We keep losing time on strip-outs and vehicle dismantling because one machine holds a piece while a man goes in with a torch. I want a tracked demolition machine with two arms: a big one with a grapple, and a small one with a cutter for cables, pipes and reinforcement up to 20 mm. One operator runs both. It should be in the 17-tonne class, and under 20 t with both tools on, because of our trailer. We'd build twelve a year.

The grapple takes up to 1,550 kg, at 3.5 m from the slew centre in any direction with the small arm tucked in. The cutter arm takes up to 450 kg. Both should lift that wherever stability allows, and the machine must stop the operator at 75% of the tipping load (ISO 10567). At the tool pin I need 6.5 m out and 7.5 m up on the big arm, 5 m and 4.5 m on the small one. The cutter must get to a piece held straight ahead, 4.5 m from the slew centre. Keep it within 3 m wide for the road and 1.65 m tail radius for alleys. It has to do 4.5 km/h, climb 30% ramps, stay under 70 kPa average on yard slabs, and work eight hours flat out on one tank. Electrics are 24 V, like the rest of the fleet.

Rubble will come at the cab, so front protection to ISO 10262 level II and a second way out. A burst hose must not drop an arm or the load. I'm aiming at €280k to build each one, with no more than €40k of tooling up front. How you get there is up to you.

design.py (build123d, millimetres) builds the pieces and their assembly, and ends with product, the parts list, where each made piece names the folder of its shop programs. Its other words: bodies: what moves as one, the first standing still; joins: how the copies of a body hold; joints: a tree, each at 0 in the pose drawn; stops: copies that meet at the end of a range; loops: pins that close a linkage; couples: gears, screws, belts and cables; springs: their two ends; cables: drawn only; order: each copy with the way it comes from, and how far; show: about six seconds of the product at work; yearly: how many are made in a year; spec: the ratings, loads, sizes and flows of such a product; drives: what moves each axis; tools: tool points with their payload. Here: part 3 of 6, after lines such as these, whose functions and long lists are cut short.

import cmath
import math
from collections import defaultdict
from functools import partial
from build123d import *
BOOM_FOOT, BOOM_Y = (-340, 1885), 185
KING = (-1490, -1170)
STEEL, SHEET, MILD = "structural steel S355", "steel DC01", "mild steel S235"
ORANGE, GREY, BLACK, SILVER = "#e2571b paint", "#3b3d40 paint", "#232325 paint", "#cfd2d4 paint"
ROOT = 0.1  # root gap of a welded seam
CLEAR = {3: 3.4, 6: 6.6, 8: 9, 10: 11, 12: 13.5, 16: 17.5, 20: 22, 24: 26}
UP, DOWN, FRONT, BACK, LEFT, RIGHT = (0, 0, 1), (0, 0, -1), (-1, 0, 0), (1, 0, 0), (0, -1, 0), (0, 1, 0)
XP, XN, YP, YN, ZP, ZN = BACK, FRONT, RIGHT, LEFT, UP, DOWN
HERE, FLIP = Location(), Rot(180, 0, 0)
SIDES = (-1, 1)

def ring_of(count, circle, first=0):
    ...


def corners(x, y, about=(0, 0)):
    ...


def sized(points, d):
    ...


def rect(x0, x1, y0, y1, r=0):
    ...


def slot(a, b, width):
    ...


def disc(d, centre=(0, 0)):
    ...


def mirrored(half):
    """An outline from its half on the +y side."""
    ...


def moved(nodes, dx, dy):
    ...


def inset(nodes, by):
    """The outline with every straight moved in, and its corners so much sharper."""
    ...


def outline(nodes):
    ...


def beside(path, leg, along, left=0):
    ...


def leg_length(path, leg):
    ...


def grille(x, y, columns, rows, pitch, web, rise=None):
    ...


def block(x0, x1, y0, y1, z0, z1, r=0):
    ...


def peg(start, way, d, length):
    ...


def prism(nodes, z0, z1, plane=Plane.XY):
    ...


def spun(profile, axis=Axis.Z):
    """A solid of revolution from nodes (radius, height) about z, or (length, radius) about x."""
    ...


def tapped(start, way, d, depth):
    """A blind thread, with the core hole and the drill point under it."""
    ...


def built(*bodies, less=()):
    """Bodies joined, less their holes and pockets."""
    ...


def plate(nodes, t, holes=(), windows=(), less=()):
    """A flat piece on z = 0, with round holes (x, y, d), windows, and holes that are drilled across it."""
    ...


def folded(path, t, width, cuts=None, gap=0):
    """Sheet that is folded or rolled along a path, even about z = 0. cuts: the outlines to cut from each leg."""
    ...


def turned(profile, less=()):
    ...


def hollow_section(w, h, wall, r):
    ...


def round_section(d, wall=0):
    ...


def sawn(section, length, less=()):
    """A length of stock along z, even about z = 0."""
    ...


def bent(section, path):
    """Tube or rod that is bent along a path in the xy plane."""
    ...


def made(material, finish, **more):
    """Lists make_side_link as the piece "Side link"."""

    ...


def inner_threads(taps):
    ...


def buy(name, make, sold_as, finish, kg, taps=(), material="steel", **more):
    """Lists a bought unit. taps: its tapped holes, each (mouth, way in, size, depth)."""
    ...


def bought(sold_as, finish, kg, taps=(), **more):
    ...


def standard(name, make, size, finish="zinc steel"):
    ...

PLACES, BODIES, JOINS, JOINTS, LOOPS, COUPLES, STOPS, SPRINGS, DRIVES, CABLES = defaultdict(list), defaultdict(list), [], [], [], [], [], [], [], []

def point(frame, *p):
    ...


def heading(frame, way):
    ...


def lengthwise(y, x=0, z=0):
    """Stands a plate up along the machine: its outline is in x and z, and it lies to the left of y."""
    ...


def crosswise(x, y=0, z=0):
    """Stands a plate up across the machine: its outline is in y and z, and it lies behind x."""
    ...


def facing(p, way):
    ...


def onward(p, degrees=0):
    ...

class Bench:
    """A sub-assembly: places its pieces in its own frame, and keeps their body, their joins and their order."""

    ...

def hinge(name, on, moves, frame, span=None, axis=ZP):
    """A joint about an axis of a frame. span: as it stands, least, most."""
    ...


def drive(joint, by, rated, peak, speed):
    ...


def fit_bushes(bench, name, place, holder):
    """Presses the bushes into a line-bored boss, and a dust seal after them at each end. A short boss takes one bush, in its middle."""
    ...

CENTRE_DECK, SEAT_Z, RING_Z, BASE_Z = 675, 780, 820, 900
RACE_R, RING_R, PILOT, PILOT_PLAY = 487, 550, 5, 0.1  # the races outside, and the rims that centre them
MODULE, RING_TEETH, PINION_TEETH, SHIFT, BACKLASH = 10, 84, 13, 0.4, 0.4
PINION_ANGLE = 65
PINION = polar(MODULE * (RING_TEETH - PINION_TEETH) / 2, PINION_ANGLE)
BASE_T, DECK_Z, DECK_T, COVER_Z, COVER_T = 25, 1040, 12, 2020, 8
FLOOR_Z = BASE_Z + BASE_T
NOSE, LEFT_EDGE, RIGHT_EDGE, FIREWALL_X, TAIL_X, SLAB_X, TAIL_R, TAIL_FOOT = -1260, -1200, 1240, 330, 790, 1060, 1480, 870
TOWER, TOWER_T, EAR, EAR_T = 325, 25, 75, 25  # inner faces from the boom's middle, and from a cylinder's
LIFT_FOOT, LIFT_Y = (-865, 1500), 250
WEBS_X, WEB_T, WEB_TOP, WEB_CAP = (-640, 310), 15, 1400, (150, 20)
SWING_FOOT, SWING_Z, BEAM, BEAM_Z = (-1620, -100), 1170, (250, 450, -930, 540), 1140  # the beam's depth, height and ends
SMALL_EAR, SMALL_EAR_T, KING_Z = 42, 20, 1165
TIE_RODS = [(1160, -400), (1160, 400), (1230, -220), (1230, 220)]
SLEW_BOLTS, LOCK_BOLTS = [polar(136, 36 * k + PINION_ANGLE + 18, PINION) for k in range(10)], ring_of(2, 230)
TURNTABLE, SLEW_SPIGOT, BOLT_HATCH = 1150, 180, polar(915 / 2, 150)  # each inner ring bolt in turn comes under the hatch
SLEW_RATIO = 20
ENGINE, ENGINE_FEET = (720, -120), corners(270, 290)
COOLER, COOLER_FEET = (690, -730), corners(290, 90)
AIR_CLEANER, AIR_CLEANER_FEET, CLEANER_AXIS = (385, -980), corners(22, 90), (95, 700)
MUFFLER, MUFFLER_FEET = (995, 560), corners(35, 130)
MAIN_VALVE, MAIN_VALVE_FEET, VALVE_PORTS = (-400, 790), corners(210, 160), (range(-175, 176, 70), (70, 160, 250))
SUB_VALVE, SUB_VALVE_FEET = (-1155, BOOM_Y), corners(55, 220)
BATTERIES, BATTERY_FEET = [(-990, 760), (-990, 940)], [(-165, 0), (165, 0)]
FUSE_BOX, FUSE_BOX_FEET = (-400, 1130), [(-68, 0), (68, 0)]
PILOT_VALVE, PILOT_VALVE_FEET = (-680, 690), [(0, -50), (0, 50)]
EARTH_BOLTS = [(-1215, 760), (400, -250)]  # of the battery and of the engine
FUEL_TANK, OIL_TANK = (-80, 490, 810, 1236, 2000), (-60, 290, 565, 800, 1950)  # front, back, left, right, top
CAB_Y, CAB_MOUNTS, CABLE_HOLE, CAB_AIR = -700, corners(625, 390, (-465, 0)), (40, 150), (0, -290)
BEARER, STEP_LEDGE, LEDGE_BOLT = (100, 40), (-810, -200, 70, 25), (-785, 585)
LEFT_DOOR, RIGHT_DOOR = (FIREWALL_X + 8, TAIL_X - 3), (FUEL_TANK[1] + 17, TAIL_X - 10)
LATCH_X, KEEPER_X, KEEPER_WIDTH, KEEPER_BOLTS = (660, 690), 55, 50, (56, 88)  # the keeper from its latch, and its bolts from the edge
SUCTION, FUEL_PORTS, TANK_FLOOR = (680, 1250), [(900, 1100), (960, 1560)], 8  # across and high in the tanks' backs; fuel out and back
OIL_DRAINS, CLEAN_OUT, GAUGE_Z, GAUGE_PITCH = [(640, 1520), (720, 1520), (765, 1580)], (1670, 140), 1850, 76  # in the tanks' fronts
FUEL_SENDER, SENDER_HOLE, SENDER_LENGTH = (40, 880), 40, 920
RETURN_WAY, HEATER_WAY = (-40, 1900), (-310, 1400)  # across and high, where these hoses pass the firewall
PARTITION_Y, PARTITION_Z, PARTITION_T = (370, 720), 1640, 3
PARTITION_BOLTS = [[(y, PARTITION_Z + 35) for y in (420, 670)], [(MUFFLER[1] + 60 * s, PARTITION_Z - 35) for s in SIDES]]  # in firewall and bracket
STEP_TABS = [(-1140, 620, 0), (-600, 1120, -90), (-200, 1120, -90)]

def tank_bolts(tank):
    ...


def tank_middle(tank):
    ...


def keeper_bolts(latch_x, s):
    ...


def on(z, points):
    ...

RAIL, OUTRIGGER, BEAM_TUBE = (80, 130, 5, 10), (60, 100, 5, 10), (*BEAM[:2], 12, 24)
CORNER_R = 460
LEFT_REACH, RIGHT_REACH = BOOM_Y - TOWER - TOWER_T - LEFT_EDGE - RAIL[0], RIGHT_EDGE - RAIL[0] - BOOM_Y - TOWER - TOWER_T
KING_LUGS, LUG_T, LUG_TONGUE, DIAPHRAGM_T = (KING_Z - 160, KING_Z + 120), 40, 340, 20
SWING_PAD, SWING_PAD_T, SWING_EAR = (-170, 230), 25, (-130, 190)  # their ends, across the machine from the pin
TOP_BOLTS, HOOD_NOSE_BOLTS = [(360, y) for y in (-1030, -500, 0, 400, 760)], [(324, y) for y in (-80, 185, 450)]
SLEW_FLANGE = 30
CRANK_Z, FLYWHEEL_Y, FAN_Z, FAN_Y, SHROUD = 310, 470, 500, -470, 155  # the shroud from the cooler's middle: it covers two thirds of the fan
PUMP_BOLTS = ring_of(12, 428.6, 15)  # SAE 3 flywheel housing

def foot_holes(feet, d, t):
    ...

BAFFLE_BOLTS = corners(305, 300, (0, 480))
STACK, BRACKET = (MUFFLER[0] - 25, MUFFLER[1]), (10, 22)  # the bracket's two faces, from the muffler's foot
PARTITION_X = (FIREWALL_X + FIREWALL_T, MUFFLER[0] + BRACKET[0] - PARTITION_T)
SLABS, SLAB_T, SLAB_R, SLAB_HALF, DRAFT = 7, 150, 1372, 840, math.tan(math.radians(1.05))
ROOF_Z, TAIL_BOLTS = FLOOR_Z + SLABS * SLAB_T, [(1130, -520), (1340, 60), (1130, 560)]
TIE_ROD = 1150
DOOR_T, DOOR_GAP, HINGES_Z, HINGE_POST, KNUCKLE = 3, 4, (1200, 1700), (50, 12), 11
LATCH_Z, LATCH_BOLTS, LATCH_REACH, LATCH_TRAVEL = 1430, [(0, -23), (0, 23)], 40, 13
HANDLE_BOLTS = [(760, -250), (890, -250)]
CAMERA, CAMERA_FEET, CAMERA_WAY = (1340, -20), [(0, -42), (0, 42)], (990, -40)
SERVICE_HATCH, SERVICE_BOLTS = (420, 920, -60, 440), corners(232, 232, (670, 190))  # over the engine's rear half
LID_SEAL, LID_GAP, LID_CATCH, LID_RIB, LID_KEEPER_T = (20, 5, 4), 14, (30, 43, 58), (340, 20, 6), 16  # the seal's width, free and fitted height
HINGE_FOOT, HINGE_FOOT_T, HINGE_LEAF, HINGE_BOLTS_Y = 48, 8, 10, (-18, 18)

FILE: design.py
class Lid:
    """ring: the tube's centre line. hinges, latch: where they stand on it. out: the heading from the lid to its hinges."""

    def __init__(self, ring, tube, t, barrel, hinges, latch, out):
        self.ring, self.tube, self.t, self.barrel = ring, tube, t, barrel
        self.height, radius = LID_SEAL[2] + tube[0] + t, tube[0] / 2
        self.hinges = [onward((*p, self.height + barrel), out) * Pos(radius + LID_GAP + barrel, 0, 0) for p in hinges]
        self.latch = onward((*latch, self.height), out + 180) * Pos(-radius - LID_GAP - LID_CATCH[2], 0, 0)
        self.leaf_bolts = [(-barrel - LID_GAP - tube[0] - 18, y, -barrel) for y in HINGE_BOLTS_Y]
        self.foot_bolts = [(barrel + HINGE_FOOT - 18, y, -barrel - self.height) for y in HINGE_BOLTS_Y]
        (x0, y0, _), (x1, y1, _) = ring[-1], ring[0]
        self.path = [(x0, (y0 + y1 - 1) / 2), *ring, (x1, (y0 + y1 + 1) / 2)]  # its ends are butt-welded

    def deck_holes(self):
        return [point(place, *p)[:2] for place in self.hinges for p in self.foot_bolts]

    def top(self, holes=(), windows=()):
        fixings = sized([point(place, *p)[:2] for place in self.hinges for p in self.leaf_bolts], CLEAR[8])
        fixings += sized([point(self.latch, *p, 0)[:2] for p in LATCH_BOLTS], CLEAR[6])
        way = [point(self.latch, *p, 0)[:2] for p in rect(-15, LATCH_REACH + 1, -14.5, 14.5)]
        return plate(inset(self.ring, -2), self.t, [*fixings, *holes], [way, *windows])

    def frame(self):
        return bent(round_section(*self.tube), self.path)

    def seal(self):
        return plate(inset(self.ring, -LID_SEAL[0] / 2), LID_SEAL[1], windows=[inset(self.ring, LID_SEAL[0] / 2)])

    def keeper(self, sunk=0):
        (lip, post, back), foot = LID_CATCH, -self.height - sunk
        return plate([(post, foot), (back, foot), (back, -5), (lip, -5), (lip, -14.3), (post, -14.3)], LID_KEEPER_T)

    def keeper_slot(self):
        return [point(self.latch, *p, 0)[:2] for p in inset(rect(*LID_CATCH[1:], -LID_KEEPER_T / 2, LID_KEEPER_T / 2), -ROOT)]

    def hinge_base(self):
        r, deck = self.barrel, -self.barrel - self.height
        cheeks = [part for y in (-32, 20.1) for part in (block(-r, r, y, y + 11.9, deck, 0), peg((0, y, 0), YP, 2 * r, 11.9))]
        return built(block(-r, r + HINGE_FOOT, -32, 32, deck, deck + HINGE_FOOT_T), *cheeks, peg((0, -32, 0), YP, 12, 64), block(-r, -4, -32, 32, deck, -r - 1),
            less=[peg(p, ZP, CLEAR[8], HINGE_FOOT_T) for p in self.foot_bolts])

    def hinge_leaf(self):
        r, tip = self.barrel, self.leaf_bolts[0][0] - 14
        leaf = prism(mirrored([(0, 20), (-r - 5, 20), (-r - 15, 32), (tip, 32, 8)]), -r, HINGE_LEAF - r)
        return built(leaf, peg((0, -20, 0), YP, 2 * r, 40), block(0, r + 10, -20, 20, -4, 4), less=[peg((0, -20, 0), YP, 12.1, 40)])

    def buy_fittings(self, name, newton_metres, kg):
        unit = f"counterbalanced friction hinge {newton_metres} N m for lids, with a stop at 90 degrees"
        buy(f"{name} hinge base", self.hinge_base, unit, GREY, 0.6 * kg)
        buy(f"{name} hinge leaf", self.hinge_leaf, unit, GREY, 0.4 * kg, [(p, ZP, 8, HINGE_LEAF) for p in self.leaf_bolts])
        buy(f"{name} seal", self.seal, f"self-adhesive EPDM strip {LID_SEAL[0]} x {LID_SEAL[1]}, joined to a ring", "black rubber", 0.2, material="rubber EPDM")


HOOD = Lid([(415, -980, 120), (885, -980, 120), (1212, -577, 490), (1327, -120, 120), (415, -120, 120)], (60, 3), 3, 20,
    [(570, -980), (750, -980)], (660, -120), -90)
HOOD_RIBS, HOOD_LOUVRES = [(760, y) for y in (-720, -570, -420)], [slot((x, -890), (x, -835), 16) for x in range(490, 851, 60)]
HOOD.buy_fittings("Hood", 75, 1.6)


@made(MILD, GREY)
def make_engine_hood():
    return HOOD.top(sized(HANDLE_BOLTS, CLEAR[8]), HOOD_LOUVRES)


@made(MILD, GREY)
def make_hood_frame():
    return HOOD.frame()


@made(MILD, ORANGE)
def make_hood_keeper():
    return HOOD.keeper(COVER_T)


@made(MILD, GREY)
def make_lid_rib():
    length, width, t = LID_RIB
    return plate(slot(((width - length) / 2, 0), ((length - width) / 2, 0), width), t)


@made(MILD, ORANGE)
def make_engine_cover():
    nodes = [(340, -1110), (785, -1110), (1250, -590, 700), (1400, 0, 900), (1250, 590, 700), (785, 1110), (FUEL_TANK[1] + 5, 1110),
        (FUEL_TANK[1] + 5, 805), (340, 805)]
    vents = [slot((520, y), (690, y), 16) for y in range(476, 690, 28)] + [slot((x, 740), (x, 870), 16) for x in range(640, 880, 30)]
    holes = [(*STACK, 100), *sized(TIE_RODS, 60), *sized(TOP_BOLTS + TAIL_BOLTS, CLEAR[8]), *sized(HOOD.deck_holes() + SERVICE_BOLTS, 8),
        *sized(moved(CAMERA_FEET, *CAMERA), 6), (*CAMERA_WAY, 16)]
    return plate(nodes, COVER_T, holes, [rect(450, 1000, -780, -190, 70), inset(rect(*SERVICE_HATCH, 65), 35), HOOD.keeper_slot(), *vents])


@made(SHEET, ORANGE)
def make_service_hatch():
    vents = [slot((x, y), (x + 170, y), 16) for x in (480, 690) for y in range(8, 380, 28)]
    return plate(rect(*SERVICE_HATCH, 12), 3, sized(SERVICE_BOLTS, CLEAR[8]), vents)


@bought("bow handle, 130 centres, M8", GREY, 0.2, [((x, 0, 0), YP, 8, 16) for x in (-65, 65)])
def make_bow_handle():
    return bent(round_section(18), [(-65, 0), (-65, 42, 22), (65, 42, 22), (65, 0)])


@bought("rear-view camera 24 V in its guard", "black plastic", 0.5, material="PA6")
def make_camera():
    return built(block(-20, 20, -52, 52, 0, 5), block(-40, 35, -30, 30, 0, 70, 10), peg((30, 0, 42), XP, 34, 15), less=foot_holes(CAMERA_FEET, 6, 5))


@bought("self-adhesive reflector 50, amber", "#e8a21b plastic", 0.01, material="acrylic")
def make_reflector():
    return turned([(0, 0), (25, 0), (25, 4), (21, 7), (0, 7)])


CENTRE_COVER = [(-40, 1560), (10, COVER_Z, 80), (338, COVER_Z)]


@made(SHEET, ORANGE)
def make_centre_cover():
    x = beside(CENTRE_COVER, 1, 0)[0]
    return folded(CENTRE_COVER, 3, 640, {1: [disc(CLEAR[8], (p[0] - x, p[1] - BOOM_Y)) for p in HOOD_NOSE_BOLTS]})


STEP_BACK, STEP_RISER, STEP_IN, STEP_LOW, STEP_HIGH, STEP_T = -120, -750, 560, 1450, 1800, 6
STEP_WALL = [(STEP_BACK, RIGHT_EDGE - 4), (NOSE + 4, RIGHT_EDGE - 4, CORNER_R - 4), (NOSE + 4, STEP_IN)]
STEP_TOP = [(STEP_BACK, STEP_HIGH), (STEP_RISER, STEP_HIGH, 30), (STEP_RISER, STEP_LOW + STEP_T)]
TREADS, TREAD_BOLTS = [((-990, 760), STEP_LOW + STEP_T), ((-430, 760), STEP_HIGH)], corners(170, 150)
TREAD_HATCH = rect(-155, 155, -130, 130, 20)  # under the treads, to the batteries and the main valve
MIRROR, MIRROR_BOLTS, HANDRAIL_Y = (-1120, 1020), [(0, -25), (0, 25)], 1150


@made(SHEET, GREY)
def make_step_wall():
    x, middle = STEP_BACK - FUSE_BOX[0], (DECK_Z + STEP_LOW) / 2
    hand_hole = rect(x - 130, x + 130, 1110 - middle, 1300 - middle, 40)  # to the isolator and the fuses
    return folded(STEP_WALL, 3, STEP_LOW - DECK_Z, {0: [hand_hole]})


@made(MILD, GREY)
def make_step_tab():
    reach = RIGHT_EDGE - 7 - STEP_TABS[1][1]
    return plate(rect(-reach, 25, -25, 25), 12, [(0, 0, 10)])


@made(MILD, GREY)
def make_low_step():
    holes = [*sized(moved(TREAD_BOLTS, *TREADS[0][0]) + moved(MIRROR_BOLTS, *MIRROR), 6), (*LEDGE_BOLT, CLEAR[10])]
    return plate([*STEP_WALL, (STEP_BACK, STEP_IN)], STEP_T, holes,
        [moved(TREAD_HATCH, *TREADS[0][0]), rect(STEP_RISER + 40, STEP_BACK - 40, STEP_IN + 40, RIGHT_EDGE - 44, 20)])


@made(MILD, GREY)
def make_high_step():
    middle, ((x, y), _) = (STEP_IN + RIGHT_EDGE - 4) / 2, TREADS[1]
    holes = [disc(6, (STEP_BACK - p[0], middle - p[1])) for p in moved(TREAD_BOLTS, x, y)]
    return folded(STEP_TOP, STEP_T, RIGHT_EDGE - 10 - STEP_IN, {0: [*holes, moved(TREAD_HATCH, STEP_BACK - x, middle - y)]})


@made(SHEET, GREY)
def make_step_side():
    return plate([*STEP_TOP, (STEP_BACK, STEP_LOW + STEP_T)], 3)


@made(MILD, ORANGE)
def make_tread_plate():
    holes = [(x + 25 * (k % 2), y, 22) for k, y in enumerate(range(-120, 121, 48)) for x in range(-137, 130, 50)]
    return plate(rect(-195, 195, -175, 175, 20), 4, holes + sized(TREAD_BOLTS, CLEAR[6]))


HANDRAIL = [(-950, STEP_LOW + STEP_T), (-950, 2380, 120), (-330, 2380, 120), (-330, STEP_HIGH)]
HANDRAIL_TUBE = (34, 3)


@made(MILD, GREY)
def make_handrail():
    return bent(round_section(*HANDRAIL_TUBE), HANDRAIL)


@bought("rear-view mirror 150 x 290 on its arm", "black plastic", 1.2, material="PP")
def make_mirror():
    arm = [block(-20, 20, -40, 40, 0, 6), peg((0, 0, 0), ZP, 18, 30), peg((9, 0, 24), XN, 16, 165), peg((-150, 0, 20), ZP, 18, 50)]
    return built(*arm, block(-168, -132, -60, 60, 50, 360, 16), less=foot_holes(MIRROR_BOLTS, 6, 6))


def stand(bench, piece, at, z, feet, d, length, t, way=UP):
    """Sets a unit down and bolts its feet, which are t thick."""
    bench.put(piece, Pos(*at, z), way, 300 if way == UP else 900)
    bench.bolt(d, length, on(z + t, moved(feet, *at)), reach=length + 2)


def weld_upper_frame():
    frame, middle = Bench("upper frame", HERE, "upper"), lengthwise(BOOM_Y)
    base = frame.put("Base plate", Pos(0, 0, BASE_Z))
    table = frame.put("Turntable", Pos(0, 0, BASE_Z - PILOT), weld=base)
    right, left = towers = frame.put_pair("Tower", TOWER, TOWER_T, UP, middle, weld=[base, table])
    webs = [frame.put("Tower web", crosswise(x, BOOM_Y), weld=[base, *towers]) for x in WEBS_X]
    cap = frame.put("Web cap", Pos(WEBS_X[0] + WEB_T, BOOM_Y, WEB_TOP - WEB_CAP[1]), weld=[webs[0], *towers])
    frame.put_pair("Lift ear", LIFT_Y - EAR - EAR_T, EAR_T, UP, middle, weld=[base, webs[0], cap])
    z = DECK_Z - DECK_T - OUTRIGGER[1] / 2
    lefts = [frame.put("Left outrigger", lengthwise(LEFT_EDGE + RAIL[0] + LEFT_REACH / 2, x, z), LEFT, weld=left) for x in (NOSE + 30, -450, 300, 750)]
    rights = [frame.put("Right outrigger", lengthwise(RIGHT_EDGE - RAIL[0] - RIGHT_REACH / 2, x, z), RIGHT, weld=right) for x in (-750, -50, 750)]
    z = DECK_Z - DECK_T - RAIL[1] / 2
    rail = frame.put("Left rail", crosswise((NOSE + TAIL_X - 5) / 2, LEFT_EDGE + RAIL[0] / 2, z), LEFT, weld=lefts)
    other = frame.put("Right rail", crosswise((NOSE + CORNER_R + TAIL_X + 5) / 2, RIGHT_EDGE - RAIL[0] / 2, z), RIGHT, weld=rights)
    skirt = frame.put("Corner skirt", Pos(0, 0, z), weld=other)
    bearers = [frame.put("Cab bearer", Pos(x, 0, DECK_Z - DECK_T - BEARER[1]), weld=[rail, left]) for x, _ in CAB_MOUNTS[::2]]
    deck = frame.put("Deck", Pos(0, 0, DECK_Z - DECK_T), UP, 1100, weld=[rail, other, skirt, *towers, *bearers])
    frame.put("Step ledge", Pos(0, 0, STEP_LOW - STEP_LEDGE[3]), RIGHT, weld=right)
    x = NOSE - BEAM[0] / 2
    beam = frame.put("Front beam", lengthwise((BEAM[2] + BEAM[3]) / 2, x, BEAM_Z), FRONT, weld=[*towers, lefts[0], deck])
    frame.put("Beam end", lengthwise(BEAM[3] + 12, x, BEAM_Z), RIGHT, weld=beam)
    lugs = [frame.put("King lug", Pos(0, 0, z), LEFT, 400, weld=beam) for z in KING_LUGS]
    frame.put("King diaphragm", lengthwise(BEAM[2], x, BEAM_Z), FRONT, weld=[beam, *lugs])
    king = frame.put("King boss", Pos(*KING, KING_Z), UP, 400, weld=lugs)
    pad = frame.put("Swing pad", crosswise(NOSE - BEAM[0] - SWING_PAD_T, SWING_FOOT[1], BEAM_Z), FRONT, weld=beam)
    frame.put_pair("Swing ear", SMALL_EAR, SMALL_EAR_T, FRONT, Pos(0, 0, SWING_Z), weld=pad)
    wall = frame.put("Firewall", crosswise(FIREWALL_X), weld=deck)
    frame.put("Firewall cap", Pos(0, 0, COVER_Z - 12), weld=wall)
    frame.put("Hinge post", crosswise(FIREWALL_X - HINGE_POST[1], LEFT_EDGE), FRONT, weld=wall)
    fit_bushes(frame, "King boss", Pos(*KING, KING_Z), king)
    return frame

def fit_slew_drive(upper):
    seat = onward((*PINION, FLOOR_Z))
    case, rotor, pinion = upper.step([upper.copy("Slew drive case", seat), upper.copy("Slew motor rotor", seat, "slew motor rotor"),
        upper.copy("Slew pinion", seat * Rot(0, 0, PINION_ANGLE), "slew pinion")], UP)
    upper.bolt(16, 50, on(FLOOR_Z + SLEW_FLANGE, SLEW_BOLTS))
    hinge("slew", "undercarriage", "upper", HERE)
    hinge("slew pinion", "upper", "slew pinion", seat)
    hinge("slew motor rotor", "upper", "slew motor rotor", seat * Pos(0, 0, 400))
    COUPLES.append({"follows": "slew pinion", "drive": "slew", "ratio": -RING_TEETH / PINION_TEETH, "between": [pinion, "Inner race-1"]})
    COUPLES.append({"follows": "slew motor rotor", "drive": "slew pinion", "ratio": SLEW_RATIO, "between": [rotor, pinion], "unit": True})
    drive("slew", (case, rotor), 28000, 33000, 78)


def fit_tank(upper, name, tank, top, tail, ports):
    bench, y, half = Bench(name.lower(), HERE, "upper"), (tank[2] + tank[3]) / 2, (tank[3] - tank[2]) / 2
    floor = bench.put(f"{name} floor", Pos(0, 0, DECK_Z))
    shell = bench.put(f"{name} shell", lengthwise(y), weld=floor)
    bench.put_pair(f"{name} end", half - 4, 4, UP, lengthwise(y), weld=[shell, floor])
    bench.put(top, Pos(*tank_middle(tank), tank[4]), UP, 410, weld=shell)
    for port in ports:
        bench.put(tail, crosswise(tank[1], *port), BACK, weld=shell)
    bench.put("Drain plug", facing((*tank_middle(tank), DECK_Z), DOWN), DOWN, weld=floor)
    fittings = [("Tank cover", (y, CLEAN_OUT[0])), ("Level gauge", (y, GAUGE_Z)), *(("Drain tail", p) for p in OIL_DRAINS if tank is OIL_TANK)]
    for piece, p in fittings:
        bench.put(piece, crosswise(tank[0], *p) * FLIP, FRONT, weld=shell)
    if tank is FUEL_TANK:
        bench.put("Hinge post", crosswise(tank[1], RIGHT_EDGE - HINGE_POST[0]), BACK, weld=shell)
        bench.put("Fuel sender", Pos(*FUEL_SENDER, tank[4]), UP, SENDER_LENGTH + 10, weld=shell)
    upper.take(bench)
    upper.bolt(12, 20, on(DECK_Z + TANK_FLOOR, tank_bolts(tank)))


def fit_partition(upper):
    shield = Bench("partition", HERE, "upper")
    floor = shield.put("Pump partition", lengthwise(sum(PARTITION_Y) / 2))
    shield.put("Partition wall", lengthwise(PARTITION_Y[1] - 5), weld=floor)
    upper.take(shield, RIGHT, 900)
    for x, bolts, way in zip((PARTITION_X[0] + PARTITION_T, PARTITION_X[1]), PARTITION_BOLTS, (BACK, FRONT)):
        upper.bolt(8, 16, [(x, *p) for p in bolts], way)


def fit_steps(upper):
    steps, y = Bench("steps", HERE, "upper"), (STEP_IN + RIGHT_EDGE - 4) / 2
    wall = steps.put("Step wall", Pos(0, 0, (DECK_Z + STEP_LOW) / 2))
    for x, side, angle in STEP_TABS:
        steps.put("Step tab", onward((x, side, DECK_Z), angle), DOWN, weld=wall)
    low = steps.put("Low step", Pos(0, 0, STEP_LOW), weld=wall)
    high = steps.put("High step", lengthwise(y), weld=low)
    steps.put_pair("Step side", y - STEP_IN - 3, 3, UP, lengthwise(y), weld=[high, low])
    steps.put("Handrail", lengthwise(HANDRAIL_Y), weld=[low, high])
    steps.put("Reflector", facing((STEP_WALL[-1][0], 660, 1260), FRONT), FRONT, 20, glue=wall)
    for at, z in TREADS:
        stand(steps, "Tread plate", at, z, TREAD_BOLTS, 6, 12, 4)
    stand(steps, "Mirror", MIRROR, STEP_LOW + STEP_T, MIRROR_BOLTS, 6, 12, 6)
    upper.take(steps, UP, 600)
    upper.bolt(10, 25, on(DECK_Z - DECK_T, STEP_TABS[:1]), DOWN, reach=27, then=[(60, 100, 0), (0, 0, -130)])  # in over the base plate's edge
    upper.bolt(10, 25, on(DECK_Z - DECK_T, STEP_TABS[1:]), DOWN, reach=27)
    upper.bolt(10, 25, on(STEP_LOW + STEP_T, [LEDGE_BOLT]))


def build_upper():
    upper = weld_upper_frame()
    fit_slew_drive(upper)
    upper.bolt(10, 20, on(DECK_Z, EARTH_BOLTS))
    fit_sensor(upper, Pos(*DECK_SENSOR, DECK_Z), "Deck-1")
    upper.put("Hatch plug", Pos(*BOLT_HATCH, FLOOR_Z), UP, 30, press="Turntable-1")
    upper.put("Cable bush", lengthwise(BOOM_Y - TOWER, CABLE_HOLE[0], 980) * FLIP, RIGHT, 40, press="Tower-2")
    stand(upper, "Sub valve", SUB_VALVE, FLOOR_Z, SUB_VALVE_FEET, 12, 35, 15)
    stand(upper, "Main valve", MAIN_VALVE, DECK_Z, MAIN_VALVE_FEET, 12, 35, 18)
    power = Bench("engine and pumps", Pos(*ENGINE, DECK_Z), "upper")
    power.put("Engine")
    flywheel = Pos(0, FLYWHEEL_Y, CRANK_Z) * Rot(90, 0, 0) * Rot(0, 180, 0)
    power.put("Pump set", flywheel, RIGHT)
    power.bolt(10, 35, on(15, PUMP_BOLTS), ZP, flywheel)
    upper.take(power, UP, 1000)
    upper.bolt(12, 45, on(DECK_Z + 28, moved(ENGINE_FEET, *ENGINE)))
    cooler, face = Bench("cooler", HERE, "upper"), COOLER[1] - 70
    cooler.put("Cooler pack", Pos(*COOLER, DECK_Z))
    cooler.put("Cooler baffle", lengthwise(face), LEFT)
    cooler.bolt(8, 16, on(2, moved(BAFFLE_BOLTS, COOLER[0], DECK_Z)), ZP, lengthwise(face))
    upper.take(cooler, LEFT, 700)
    upper.bolt(10, 20, on(DECK_Z + 8, moved(COOLER_FEET, *COOLER)), reach=22)
    stand(upper, "Air cleaner", AIR_CLEANER, DECK_Z, AIR_CLEANER_FEET, 10, 20, 8, LEFT)
    for piece, at, feet in (("Muffler", MUFFLER, MUFFLER_FEET), ("Fuse box", FUSE_BOX, FUSE_BOX_FEET), ("Pilot valve", PILOT_VALVE, PILOT_VALVE_FEET),
            *(("Battery", at, BATTERY_FEET) for at in BATTERIES)):
        stand(upper, piece, at, DECK_Z, feet, 10, 20, 8)
    fit_partition(upper)
    fit_tank(upper, "Oil tank", OIL_TANK, "Return filter", "Suction tail", [SUCTION])
    fit_tank(upper, "Fuel tank", FUEL_TANK, "Filler cap", "Drain tail", FUEL_PORTS)
    return upper


def fit_side_door(line, name, door, latch_x, s, post):
    """Hangs a door on its post, and sets the keeper under the latch's bolt."""
    edge, piece, latch = (LEFT_EDGE, RIGHT_EDGE)[s > 0], name.capitalize(), f"{name} latch"
    outside = lambda x, z: Location(Plane((x, edge, z), XP, (0, s, 0)))
    across = lambda x: Pos(x, edge + s * LEFT_EDGE, 0) * Rot(0, 0, 90 + 90 * s) * crosswise(0)
    leaf, seat = Bench(name, HERE, name), outside(latch_x, LATCH_Z)
    sheet = leaf.put(piece, across(sum(door) / 2))
    case, bolt = leaf.step([leaf.copy("Door latch", seat), leaf.copy("Latch bolt", seat, latch)], (0, s, 0), 80)
    leaf.bolt(6, 12, on(-DOOR_T, LATCH_BOLTS), ZN, seat)
    line.take(leaf, (0, s, 0))
    for place in (outside(door[0] - 1, z) for z in HINGES_Z):
        leaves = line.step([line.copy("Frame leaf", place, weld=post), line.copy("Door leaf", place, name, weld=sheet)], (0, s, 0), 50)
    keeper = line.put("Latch keeper", across(latch_x + KEEPER_X), BACK)
    line.bolt(10, 20, on(DECK_Z + 10, keeper_bolts(latch_x, s)), reach=22)
    hinge(name, "upper", name, place * Pos(0, 0, KNUCKLE / 2), (0, 0, 90), YN)
    JOINTS[-1] |= {"after": {latch: LATCH_TRAVEL}, "holds_by": [bolt, keeper]}
    STOPS.append({"joint": name, "at": 90, "between": leaves})
    fit_latch(latch, name, seat, XN, LATCH_TRAVEL, case, bolt)


def fit_latch(name, door, seat, way, travel, case, bolt):
    """The bolt of a bought latch, which the unit's own spring keeps shot."""
    JOINTS.append({"name": name, "type": "slide", "on": door, "moves": name, "at": point(seat, 0, 0, 0), "axis": heading(seat, way),
        "range": [0, travel], "holds_by": [case, bolt]})
    STOPS.extend({"joint": name, "at": at, "between": [bolt, case]} for at in (0, travel))


def build_lid(piece, name, lid, frame, ribs):
    """The welded lid with its latch and hinges."""
    body = piece.lower()
    bench, latch = Bench(body, frame, body), f"{body} latch"
    ring = bench.put(f"{name} frame", Pos(0, 0, LID_SEAL[2] + lid.tube[0] / 2))
    top = bench.put(piece, Pos(0, 0, lid.height - lid.t), weld=ring)
    for p in ribs:
        bench.put("Lid rib", Pos(*p, lid.height), weld=top)
    case, bolt = bench.step([bench.copy("Door latch", lid.latch), bench.copy("Latch bolt", lid.latch, latch)], UP, 80)
    bench.bolt(6, 12, on(-lid.t, LATCH_BOLTS), ZN, lid.latch)
    for place in lid.hinges:
        halves = bench.step([bench.copy(f"{name} hinge base", place, "upper"), bench.copy(f"{name} hinge leaf", place)], UP, 100)
        bench.bolt(8, 16, on(-lid.barrel - lid.t, lid.leaf_bolts), ZN, place)
    hinge(body, "upper", body, frame * place, (0, 0, 90), YP)
    JOINTS[-1] |= {"after": {latch: LATCH_TRAVEL}, "holds_by": halves}
    STOPS.append({"joint": body, "at": 90, "between": halves})
    fit_latch(latch, body, frame * lid.latch, XN, LATCH_TRAVEL, case, bolt)
    return bench


def hang_lid(line, bench, lid, z, bolt_length):
    """Sets the lid down, pushes its bolt under the keeper, and bolts the hinges' feet."""
    line.take(bench, heading(lid.latch, XN), LATCH_TRAVEL - 1, [(0, 0, 300)])
    line.bolt(8, bolt_length, on(z + HINGE_FOOT_T, lid.deck_holes()))


def close_covers(line):
    fit_side_door(line, "radiator door", LEFT_DOOR, LATCH_X[0], -1, "Hinge post-1")
    fit_side_door(line, "pump door", RIGHT_DOOR, LATCH_X[1], 1, "Hinge post-2")
    for k in range(SLABS):
        line.put("Counterweight slab" if k else "Foot slab", Pos(0, 0, FLOOR_Z + k * SLAB_T), BACK)
    line.put("Counterweight shell", HERE, BACK, 800)
    line.step([line.copy("Tie rod", Pos(*p, BASE_Z + TIE_ROD)) for p in TIE_RODS], UP, TIE_ROD)
    line.step([line.copy("Washer M24", Pos(*p, COVER_Z)) for p in TIE_RODS], UP, 50)
    line.step([line.copy("Nut M24", Pos(*p, COVER_Z + 4)) for p in TIE_RODS], UP, 50)
    cover = Bench("engine cover", Pos(0, 0, COVER_Z + COVER_T), "upper")
    deck = cover.put("Engine cover", Pos(0, 0, -COVER_T))
    cover.put("Hood keeper", HOOD.latch * lengthwise(LID_KEEPER_T / 2), weld=deck)
    cover.put("Hood seal", glue=deck)
    line.take(cover)
    line.bolt(8, 20, on(COVER_Z + COVER_T, TOP_BOLTS + TAIL_BOLTS))
    line.put("Service hatch", Pos(0, 0, COVER_Z + COVER_T))
    line.bolt(8, 16, on(COVER_Z + COVER_T + 3, SERVICE_BOLTS))
    stand(line, "Camera", CAMERA, COVER_Z + COVER_T, CAMERA_FEET, 6, 12, 5)
    line.put("Reflector", lengthwise(LEFT_EDGE, -130, DECK_Z - DECK_T - RAIL[1] / 2), LEFT, 20, glue="Left rail-1")
    line.put("Centre cover", lengthwise(BOOM_Y))
    line.bolt(8, 16, on(COVER_Z + 3, HOOD_NOSE_BOLTS))
    hood = build_lid("Engine hood", "Hood", HOOD, cover.frame, HOOD_RIBS)
    hood.put("Bow handle", lengthwise(HANDLE_BOLTS[0][1], HANDLE_BOLTS[0][0] + 65, HOOD.height))
    hood.bolt(8, 16, on(HOOD.height - HOOD.t, HANDLE_BOLTS), DOWN)
    hang_lid(line, hood, HOOD, COVER_Z + COVER_T, 16)


# ---------------------------------------------------------------- cab
CAB_FLOOR, CAB_HALF, CAB_BACK, CAB_RAIL_Z, PILLAR_X = DECK_Z + 20, 500, 300, 2655, -1185
PILLAR_TUBE, CROSS_TUBE = (90, 70, 5, 16), (60, 60, 3, 6)
CAB, PILLAR_Y, SKIN = Pos(0, CAB_Y, 0), CAB_HALF - 3 - PILLAR_TUBE[1] / 2, PILLAR_TUBE[0] / 2
PILLAR = [(PILLAR_X, CAB_FLOOR), (PILLAR_X, 1800, 2200), (-960, CAB_RAIL_Z, 280), (CAB_BACK - SKIN, CAB_RAIL_Z, 180), (CAB_BACK - SKIN, CAB_FLOOR)]
SILL_T, SILL_BOLTS = 25, [(x, s * 445) for x in (-900, -640, -250, 0) for s in SIDES]
SILL_Z = CAB_FLOOR + SILL_T
HOOP = [(PILLAR_X, SILL_Z), *PILLAR[1:4], (CAB_BACK - SKIN, SILL_Z)]
BROW = beside(PILLAR, 1, leg_length(PILLAR, 1) - 20)
CAB_TOP = CAB_RAIL_Z + SKIN + 4
DOORWAY = [(-1135, 1110, 40), (-1135, 1805, 2000), (-950, 2545, 150), (-490, 2545, 30), (-490, 1110, 30)]
DOOR_FRONT, DOOR_BACK, DOOR_FOOT, DOOR_HEAD, DOOR_TRAVEL = -1165, -470, CAB_FLOOR + 7, 2586, 750
DOOR_ROLLERS_X, DOOR_ROLLER, RAIL_FLOOR, DOOR_RELEASE = (-1090, -545), 60, CAB_FLOOR + 4, (-1045, 1600)
WIPER, WIPER_HOLE = (-350, 1490), 28  # across and high
DOOR_LIGHT = [(-1100, 1700, 25), (-1075, 1960, 900), (-910, 2490, 70), (-520, 2490, 25), (-520, 1700, 25)]
KNEE_LIGHT = [(-1010, 1310, 50), (-800, 1610, 150), (-520, 1610, 25), (-520, 1390, 40), (-830, 1225, 80)]
QUARTER_LIGHT = [(-310, 2500, 25), (-230, 1440, 70), (-30, 1490, 60), (185, 1990, 200), (185, 2500, 60)]
RIGHT_LIGHT = [(-1100, 1560, 50), (-1090, 1900, 900), (-900, 2520, 120), (170, 2520, 50), (170, 1850, 50)]
REAR_LIGHT = rect(-390, 390, 2080, 2450, 50)
SEAT, SEAT_FEET, CONSOLES, CONSOLE_FEET = (-330, 0), corners(200, 150), [(-400, -325), (-400, 325)], [(-140, 0), (240, 0)]
PEDALS, PEDAL_FEET, MONITOR, LOCK_LEVER, POST_FEET = (-1000, 0), corners(70, 170), (-950, 340), (-680, -345), [(-40, 0), (40, 0)]
CONTROLLER, CONTROLLER_FEET, BOARD, BOARD_HOLES = (60, -60), corners(103, 103), (120, 180), corners(54, 84)
BOARD_PLUGS = {"supply": (1, -66), "machine bus": (1, -36), "coils": (1, 25), "stop loop": (-1, -55), "cab bus": (-1, 45)}  # edge, and place along it
BOARD_LAMP, CAB_AIR_FEET, DEMISTER, DEMISTER_FEET = (-15, 55), [(-90, 0), (90, 0)], (-1055, 255), [(-50, 0), (50, 0)]
ANTENNAS, DOOR_HANDLE = [(50, -400), (50, 150)], (-1010, 1160)
GUARD_OFF, GUARD_POST, GUARD_POST_Y, MESH_T, MESH, MESH_WEB, SLAT = 110, 22, 469, 5, 46, 8, 55
LONG_POST = 200  # it stands on the pillar's curve, so far beyond the straight
# The leg of the pillar, the guard's start and height, and its plain and its long post, each along that leg.
GUARDS = {"Lower guard": (0, 320, 440, (385, leg_length(PILLAR, 0) + LONG_POST)), "Upper guard": (1, -250, 700, (290, -LONG_POST))}


# Sill and floor plate are bolted into one, and stand on four mounts. In a tip-over the steel cap of each holds the sill
# to a bearer of the frame: 120 kN on two M24 bolts, which break at 360 kN each
CAB_MOUNT, MOUNT_HOLE, REBOUND = "two-part rubber-metal cab mount 90 with steel sleeve and 10 mm roll-over cap, M24", 46, 18


@bought(CAB_MOUNT, "black rubber", 0.5)
def make_cab_mount():
    return turned([(CLEAR[24] / 2, 0), (45, 0), (45, 10), (22.5, 10), (22.5, SILL_Z - DECK_Z), (CLEAR[24] / 2, SILL_Z - DECK_Z)])


@bought(CAB_MOUNT, "black rubber", 0.5)
def make_rebound_pad():
    return plate(disc(90), REBOUND, [(0, 0, CLEAR[24])])


@made(MILD, GREY)
def make_cab_floor():
    m8 = moved(PEDAL_FEET, *PEDALS) + moved(POST_FEET, *MONITOR) + moved(POST_FEET, *LOCK_LEVER) + moved(CAB_AIR_FEET, *CAB_AIR)
    m8 += [p for c in CONSOLES for p in moved(CONSOLE_FEET, *c)] + moved(DEMISTER_FEET, *DEMISTER)
    holes = [*sized(CAB_MOUNTS, MOUNT_HOLE), *sized(SILL_BOLTS, 12), *sized(moved(SEAT_FEET, *SEAT), 10), *sized(m8, 8),
        *sized(moved(CONTROLLER_FEET, *CONTROLLER), 6), (*CABLE_HOLE, 60), (*CAB_AIR, 100)]
    return plate(rect(PILLAR_X - SKIN - 6, CAB_BACK + 5, -CAB_HALF, CAB_HALF, 10), 10, holes)


@made(STEEL, GREY)
def make_cab_sill():
    """A ring with a pad in each corner for the mount; it is bedded on the floor plate in sealant."""
    half = [(195, 320, 20), (90, 320, 30), (90, 398, 20), (-1020, 398, 20), (-1020, 320, 30), (-1125, 320, 20)]
    return plate(rect(PILLAR_X - SKIN, CAB_BACK, 3 - CAB_HALF, CAB_HALF - 3, 10), SILL_T,
        [*sized(CAB_MOUNTS, MOUNT_HOLE), *sized(SILL_BOLTS, CLEAR[12])], [mirrored(half)])


@made(STEEL, GREY)
def make_cab_hoop():
    return bent(hollow_section(*PILLAR_TUBE), HOOP)


@made(STEEL, GREY)
def make_cab_post():
    return sawn(hollow_section(*PILLAR_TUBE), CAB_RAIL_Z - SKIN - SILL_Z)


@made(STEEL, GREY)
def make_cab_cross_bar():
    return sawn(hollow_section(*CROSS_TUBE), 2 * PILLAR_Y - PILLAR_TUBE[1])


CAB_SIDE = [*PILLAR[:3], (CAB_BACK - 16, CAB_RAIL_Z, PILLAR[3][2] + 29), (CAB_BACK - 16, CAB_FLOOR)]


@made(SHEET, GREY)
def make_cab_left_wall():
    return plate(CAB_SIDE, 3, windows=[DOORWAY, QUARTER_LIGHT])


@made(SHEET, GREY)
def make_cab_right_wall():
    bars = [prism(rect(-1110, 200, z, z + 14), 0, 3) & prism(CAB_SIDE, 0, 3) for z in (1930, 2130, 2330)]
    return built(plate(CAB_SIDE, 3, windows=[RIGHT_LIGHT]), *bars)


CAB_ROOF = [BROW, *PILLAR[2:]]
HATCH = Lid(rect(-705, -135, -355, 355, 70), (25, 2.5), 4, 12, [(-135, -200), (-135, 200)], (-705, 0), 0)
ESCAPE, HATCH_RIBS = rect(-660, -165, -325, 325, 45), [(-390, y) for y in range(-240, 241, 120)]
HATCH.buy_fittings("Hatch", 30, 0.8)


@made(MILD, GREY)
def make_cab_roof():
    x, z = beside(CAB_ROOF, 1, 0)[0], beside(CAB_ROOF, 2, 0)[1]
    cuts = {1: [moved(ESCAPE, -x, 0), *(disc(CLEAR[8], (p[0] - x, -p[1])) for p in ANTENNAS + HATCH.deck_holes())],
        2: [[(z - high, y, r) for y, high, r in REAR_LIGHT], disc(60, (z - HEATER_WAY[1], CAB_Y - HEATER_WAY[0]))]}
    return folded(CAB_ROOF, 4, 2 * PILLAR_Y + 36, cuts, SKIN + ROOT / 2)


@made(MILD, GREY)
def make_roof_hatch():
    return HATCH.top()


@made(MILD, GREY)
def make_hatch_frame():
    return HATCH.frame()


@made(MILD, GREY)
def make_hatch_keeper():
    return HATCH.keeper()


@made("aluminium 5052-H32", SILVER)
def make_pillar_trim():
    nodes = [(-465, 2500), (-465, 1330, 200), (-290, 1110, 120), (295, 1225), (295, 1520), (-250, 1400, 70), (-330, 2500)]
    return plate(nodes, 3, windows=[slot((-170, 1270), (250, 1360), 12), *(slot((x, 1200), (x, 1380), 10) for x in (-320, -285, -250))])


DOOR_RAIL = (16, 24, 4)
DOOR_RAILS = {"Lower door rail": (DOOR_FRONT - 20, CAB_BACK, CAB_FLOOR, 0), "Upper door rail": (-880, 230, DOOR_HEAD + 6, 180)}  # start, end, height, turn


DOOR_STOPS, RAIL_DRAINS = (DOOR_FRONT - 10, DOOR_BACK + DOOR_TRAVEL + 10), (-1030, -730, -430, 30)


def door_rail(name, holes=()):
    """holes: along the cab, high, size and depth of those that go in by its outer wall."""
    (w, h, wall), (start, end, _, _) = DOOR_RAIL, DOOR_RAILS[name]
    return sawn(outline([(-w / 2, 0), (w / 2, 0), (w / 2, h), (w / 2 - wall, h), (w / 2 - wall, wall), (wall - w / 2, wall),
        (wall - w / 2, h), (-w / 2, h)]), end - start, [peg((-w / 2, z, x - (start + end) / 2), XP, d, depth) for x, z, d, depth in holes])


@made(MILD, GREY)
def make_lower_door_rail():
    return door_rail("Lower door rail", [*((x, 14, CLEAR[6], DOOR_RAIL[0]) for x in DOOR_STOPS), *((x, 9.5, 10, DOOR_RAIL[2]) for x in RAIL_DRAINS)])


@made(MILD, GREY)
def make_upper_door_rail():
    return door_rail("Upper door rail")


CAB_LATCH = "sliding-door latch with sprung drop bolt, lifted by a finger from outside and by a cable from inside"
BOLT_AT, BOLT_LIFT, BOLT_SCREWS, FINGER_SLOT = (-870, 1100), 18, [(-31, 55), (31, 55)], slot((0, 52), (0, 70), 28)


@bought(CAB_LATCH, GREY, 0.5)
def make_cab_latch():
    ways = [block(-10.1, 10.1, 0, 30, 8.9, 17.1), block(-18.1, 18.1, 25, 80 + BOLT_LIFT, 8.9, 17.1), prism(FINGER_SLOT, 0, 22),
        *foot_holes(BOLT_SCREWS, 6, 6)]
    return built(prism(rect(-38, 38, 0, 108, 6), 0, 6), block(-23, 23, 0, 108, 0, 22), less=ways)


@bought(CAB_LATCH, "zinc steel", 0.15)
def make_drop_bolt():
    nodes = [(-10, -30, 3), (10, -30, 3), (10, 25), (18, 25), (18, 80), (-18, 80), (-18, 25), (-10, 25)]
    return built(prism(nodes, 9, 17), less=[peg((0, 52, 9), ZP, 26, 8)])


@made(MILD, GREY)
def make_door_catch():
    """Two ramps lift the bolt, and it drops into the notch between them."""
    return plate([(-65, 0), (65, 0), (65, 8), (22, 24), (11, 24), (11, 8), (-11, 8), (-11, 24), (-22, 24), (-65, 8)], 14)


@made(MILD, GREY)
def make_door_stop():
    return plate(rect(-10, 10, -10, 30), 6, [(0, 0, 6)])


@made(MILD, GREY)
def make_cab_door():
    nodes = [(DOOR_FRONT, DOOR_FOOT), (DOOR_FRONT, 1810, 2000), (-965, DOOR_HEAD, 170), (DOOR_BACK, DOOR_HEAD, 10), (DOOR_BACK, DOOR_FOOT)]
    notches = [slot((x, DOOR_FOOT - 10), (x, RAIL_FLOOR + DOOR_ROLLER / 2), DOOR_ROLLER + 4) for x in DOOR_ROLLERS_X]
    return plate(nodes, 6, sized(moved(BOLT_SCREWS, *BOLT_AT) + moved(RELEASE_SCREWS, *DOOR_RELEASE), 6),
        [DOOR_LIGHT, KNEE_LIGHT, moved(RELEASE_CUP, *DOOR_RELEASE), *notches])


RELEASE_CUP, RELEASE_SCREWS = rect(-24, 24, -50, 50, 8), [(0, -64), (0, 64)]


@bought("flush pull cup for sliding doors, with release paddle and Bowden cable", GREY, 0.3)
def make_door_release():
    return built(prism(rect(-30, 30, -74, 74, 8), 0, 6), prism(inset(RELEASE_CUP, -3), 0, 26), less=[prism(RELEASE_CUP, 0, 23), *foot_holes(RELEASE_SCREWS, 6, 6)])


DOOR_ROLLER_UNIT = f"sliding-door roller {DOOR_ROLLER} with sealed ball bearing, on a weld-on plate"


@bought(DOOR_ROLLER_UNIT, GREY, 0.17)
def make_roller_plate():
    return built(prism(rect(-45, 45, -8, 42, 5), 0, 4), peg((0, 0, 0), ZN, 12, 3.2), peg((0, 0, -3.2), ZN, 18, 1.8))


@bought(DOOR_ROLLER_UNIT, "zinc steel", 0.09)
def make_door_roller():
    return turned([(6.05, -0.2), (DOOR_ROLLER / 2, -0.2), (DOOR_ROLLER / 2, -5), (9.1, -5), (9.1, -3.1), (6.05, -3.1)])


@bought("self-adhesive EPDM door seal 18 x 6, flocked, joined to a ring", "black rubber", 0.5, material="rubber EPDM")
def make_door_seal():
    return plate(inset(DOORWAY, -18), 5.8, windows=[DOORWAY])


HANDLE_PATH, HANDLE_ROD = [(-85, 0), (-85, 50, 22), (85, 50, 22), (85, 0)], 14


@made(MILD, GREY)
def make_door_handle():
    return bent(round_section(HANDLE_ROD), HANDLE_PATH)


for title, light in (("Door", DOOR_LIGHT), ("Knee", KNEE_LIGHT), ("Quarter", QUARTER_LIGHT), ("Right", RIGHT_LIGHT), ("Rear", REAR_LIGHT)):
    buy(f"{title} glass", partial(plate, inset(light, -12), 4), f"toughened glass 4 mm, cut to the {title.lower()} window", "clear",
        outline(light).area / 1e5, material="glass")


@bought("polycarbonate windscreen 6 mm, curved, hard-coated", "clear", 9, material="PC")
def make_windscreen():
    return folded([(PILLAR_X, CAB_FLOOR + 10), PILLAR[1], beside(PILLAR, 1, leg_length(PILLAR, 1) - 22)], 6, 912,
        {0: [disc(WIPER_HOLE, (WIPER[1] - CAB_FLOOR - 10, -WIPER[0]))]}, SKIN + ROOT / 2)


WIPER_UNIT = "windscreen wiper 24 V 2 A: motor on a weld-on bracket, arm and 500 blade"


@bought(WIPER_UNIT, "black plastic", 1.4)
def make_wiper_motor():
    return built(block(-40, 40, -40, 35, -70, -5, 4), block(-40, 40, -40, -34, -70, -15), peg((30, 0, -38), XN, 60, 170), less=[peg((0, 0, 0), ZN, 15.95, 30)])


@bought(WIPER_UNIT, "black plastic", 0.4)
def make_wiper_arm():
    return built(peg((0, 0, -28), ZP, 15.95, 56), peg((0, 0, 11), ZP, 30, 22), block(-420, 0, -6, 6, 23, 29), block(-660, -160, -4, 4, 6.1, 24))


# It seals the spindle, and its 6 of rubber take up what weldment and pane stray
@bought(f"wiper grommet for a 16 spindle and a {WIPER_HOLE} hole in a 6 mm pane", "black rubber", 0.008, material="rubber EPDM")
def make_wiper_grommet():
    r = WIPER_HOLE / 2
    return turned([(7.9, -2), (r - 1, -2), (r, 0), (r, 6), (r + 6, 6), (r + 4, 9), (7.9, 9)])


# The cab loses 53 W/K: the heater holds it 60 K over the weather, and the evaporator takes the sun's 3 kW
@bought("cab air unit 24 V 8 A: fresh-air filter, pressurising blower, 4.5 kW coolant heater with its valve, 4 kW evaporator", "black plastic", 11, material="PP")
def make_cab_air_unit():
    louvres = [block(-60, 60, y, y + 10, 610, 620) for y in range(-80, 20, 20)]
    return built(block(-102, 102, -25, 25, 0, 6), prism(rect(-75, 75, -100, 100, 12), 0, 380), prism(rect(-75, 75, -100, 40, 12), 380, 620),
        less=[peg((0, 0, 0), ZP, 100, 20), *louvres, *foot_holes(CAB_AIR_FEET, 8, 6)])


@bought("windscreen demister: floor column with slot nozzle, for a 50 duct", "black plastic", 1.2, material="PP")
def make_demister():
    slots = [block(-30, -10, y, y + 70, 440, 460) for y in range(-340, 0, 95)]
    return built(block(-62, 62, -25, 25, 0, 6), prism(rect(-35, 35, -45, 45, 10), 0, 420), block(-35, 35, -360, 45, 400, 460, 4),
        less=[*slots, *foot_holes(DEMISTER_FEET, 8, 6)])


GUARD = [(5 - CAB_HALF, 10), (5 - CAB_HALF, GUARD_OFF, 6), (CAB_HALF - 5, GUARD_OFF, 6), (CAB_HALF - 5, 10)]


def mesh_rows(height):
    return (height - 50) // MESH


def guard(name):
    """A mesh with its edges folded back."""
    _, start, height, posts = GUARDS[name]
    middle, rows, columns = leg_length(GUARD, 1) / 2, mesh_rows(height), 19
    holes = [disc(CLEAR[10], (middle + s * GUARD_POST_Y, p - start - height / 2)) for s in SIDES for p in posts]
    mesh = grille(middle + (MESH_WEB - columns * MESH) / 2, (MESH_WEB - rows * MESH) / 2, columns, rows, MESH, MESH_WEB)
    return folded(GUARD, MESH_T, height, {1: mesh + holes})


@made(STEEL, GREY)
def make_guard_slat():
    y = GUARD[2][0] - ROOT
    return plate([(-y, GUARD_OFF - SLAT), (y, GUARD_OFF - SLAT), (y, GUARD_OFF - 8), (y - 8, GUARD_OFF), (8 - y, GUARD_OFF), (-y, GUARD_OFF - 8)], MESH_WEB)


@made(MILD, GREY)
def make_lower_guard():
    return guard("Lower guard")


@made(MILD, GREY)
def make_upper_guard():
    return guard("Upper guard")


@made(MILD, GREY)
def make_guard_post():
    return sawn(round_section(GUARD_POST), GUARD_OFF, [tapped((0, 0, GUARD_OFF / 2), ZN, 10, 20)])


POST_MITRE = math.degrees(math.asin(LONG_POST / (PILLAR[1][2] + SKIN)))
POST_HEEL = -GUARD_OFF / 2 - LONG_POST * math.tan(math.radians(POST_MITRE / 2))


@made(MILD, GREY)
def make_long_guard_post():
    mitre = Pos(0, 0, POST_HEEL) * Rot(0, POST_MITRE, 0) * block(-20, 20, -20, 20, -20, 0)
    return built(peg((0, 0, GUARD_OFF / 2), ZN, GUARD_POST, GUARD_OFF + 15), less=[mitre, tapped((0, 0, GUARD_OFF / 2), ZN, 10, 20)])


@bought("rod aerial with M8 stud", "black plastic", 0.1, threads=[{"male": True, "d": 8, "pitch": 1.25, "from": [0, 0, 0], "to": [0, 0, -13]}])
def make_aerial():
    return turned([(0, -13), (4, -13), (4, 0), (20, 0), (12, 20), (7, 30), (6, 75), (0, 75)])


@bought("suspension seat with head rest and lap belt", "#b9bcbf plastic", 38, material="PP")
def make_seat():
    back = Pos(230, 0, 430) * Rot(0, 12, 0)
    cushions = [block(-50, 60, -235, 235, -40, 560, 45), block(-35, 45, -130, 130, 590, 790, 35), block(-5, 15, -70, 70, 540, 620)]
    return built(block(-225, 225, -175, 175, 0, 8), block(-170, 170, -125, 125, 0, 320, 20), block(-270, 250, -240, 240, 300, 440, 45),
        *(back * c for c in cushions), less=foot_holes(SEAT_FEET, 10, 8))


STOP_BUTTON = (130, 0, 560)


@bought("joystick console with CAN joystick, tool switches and switch panel", "#55595e plastic", 7, material="PP",
    threads=[{"male": False, "d": 22, "pitch": 1.5, "from": list(STOP_BUTTON), "to": [130, 0, 535]}])
def make_console():
    body = prism([(-115, 0), (215, 0), (215, 560, 20), (-250, 560, 20), (-290, 420, 40), (-115, 380)], -65, 65, Plane.XZ)
    boot = [Pos(-180, 0, 555) * spun([(0, 0), (55, 0), (50, 25), (38, 30), (36, 50), (24, 55), (14, 90), (0, 90)]),
        peg((-180, 0, 630), (-0.3, 0, 1), 20, 60), peg((-195, 0, 680), (-0.3, 0, 1), 42, 120)]
    keys = [block(x, x + 22, -25, 25, 555, 568) for x in range(-80, 70, 32)]
    return built(body, block(-160, 260, -30, 30, 0, 6), *boot, *keys, less=[peg(STOP_BUTTON, ZN, 22, 25), *foot_holes(CONSOLE_FEET, 8, 6)])


@bought("screw-in emergency stop switch for cab consoles, M22, latching, two NC contacts 24 V 10 A", "red plastic", 0.06, material="PA6",
    threads=[{"male": True, "d": 22, "pitch": 1.5, "from": [0, 0, 0], "to": [0, 0, -20]}])
def make_stop_button():
    return turned([(0, -20), (11, -20), (11, 0), (15, 0), (15, 20), (20, 20), (20, 32, 5), (0, 34)])


@bought("travel control with two pedals and levers, CAN, 24 V", "black plastic", 8)
def make_travel_pedals():
    pedals = [Pos(0, y, 85) * Rot(0, 20, 0) * block(-110, 110, -42, 42, -10, 10, 6) for y in (-75, 75)]
    levers = [s for y in (-20, 20) for s in (peg((0, y, 40), (0.15, 0, 1), 14, 620), peg((85, y, 607), (0.15, 0, 1), 32, 90))]
    return built(block(-90, 90, -190, 190, 0, 6), block(-45, 45, -120, 120, 0, 85, 6), *pedals, *levers, less=foot_holes(PEDAL_FEET, 8, 6))


@bought("machine monitor, 7 inch, CAN, 24 V, on its post", "black plastic", 2.5, material="ABS")
def make_monitor():
    return built(block(-55, 55, -25, 25, 0, 6), peg((0, 0, 0), ZP, 30, 640),
        Pos(0, -30, 700) * Rot(0, 0, -25) * block(-25, 25, -75, 75, -100, 100, 12), less=foot_holes(POST_FEET, 8, 6))


@bought("pilot shut-off lever with its two-pole switch", "red plastic", 1.5)
def make_lock_lever():
    return built(block(-55, 55, -25, 25, 0, 6), block(-20, 20, -15, 15, 0, 380), peg((0, 0, 365), (-0.6, 0, 1), 18, 170),
        peg((-80, 0, 498), (-0.6, 0, 1), 30, 120), less=foot_holes(POST_FEET, 8, 6))


CASE, CASE_WALL, CASE_HEIGHT, GASKET, GLAND_Z = rect(-100, 100, -100, 100, 6), 5, 52, 2, 27  # the gasket as squeezed


@made("PA12", "black plastic", threads=inner_threads([((*p, 0), ZP, 3, 6) for p in BOARD_HOLES]))
def make_controller_base():
    """A closed case: the lid stops on its four posts, and each cable comes in through a grommet."""
    posts = [part for p in CONTROLLER_FEET for part in (peg((*p, 0), ZP, 20, CASE_HEIGHT), peg((*p, 0), ZP, 11, CASE_HEIGHT + GASKET))]
    glands = [peg((0, along, GLAND_Z), (side, 0, 0), 24, 110) for side, along in BOARD_PLUGS.values()]
    return built(prism(CASE, 0, CASE_HEIGHT), *posts, less=[prism(inset(CASE, CASE_WALL), 6, CASE_HEIGHT), *glands,
        *(peg((*p, 0), ZP, 3, 6) for p in BOARD_HOLES), *foot_holes(CONTROLLER_FEET, 6, CASE_HEIGHT + GASKET)])


@made(SHEET, BLACK)
def make_controller_cover():
    return plate(rect(-113, 113, -113, 113, 10), 3, [*sized(CONTROLLER_FEET, CLEAR[6]), (*BOARD_LAMP, 12)])


@bought("self-adhesive EPDM foam strip 5 x 3, closed-cell, joined to a ring", "black rubber", 0.01, material="rubber EPDM")
def make_case_gasket():
    return plate(CASE, GASKET + 1, windows=[inset(CASE, CASE_WALL)])

@bought("membrane grommet for a 24 mm hole, IP67, with cable grip", "black rubber", 0.005, material="rubber EPDM")
def make_case_grommet():
    return turned([(9, -CASE_WALL), (12, -CASE_WALL), (12, 0), (14, 0), (14, 3), (9, 3)])


@bought("sealed press-in lens for a 12 mm hole", "clear", 0.002, material="PC")
def make_lamp_window():
    return turned([(0, -3), (6, -3), (6, 0), (8, 0), (7, 2), (0, 2)])


@bought("hexagon standoff M3 x 8, male and female", "brass", 0.002, [((0, 0, 8), ZN, 3, 6)], material="brass",
    threads=[{"male": True, "d": 3, "pitch": 0.5, "from": [0, 0, 0], "to": [0, 0, -5]}])
def make_standoff():
    return built(prism(ring_of(6, 6.35), 0, 8), peg((0, 0, 0), ZN, 3, 5))


def make_board_screw():
    return turned([(0, -6), (1.5, -6), (1.5, 0), (2.8, 0), (2.8, 1.1), (1.6, 2.4), (0, 2.4)])


standard("Board screw", make_board_screw, "ISO7045 M3x6")


@made("FR4", "green")
def make_valve_driver_board():
    return plate(rect(-BOARD[0] / 2, BOARD[0] / 2, -BOARD[1] / 2, BOARD[1] / 2), 1.6, sized(BOARD_HOLES, 3.2))
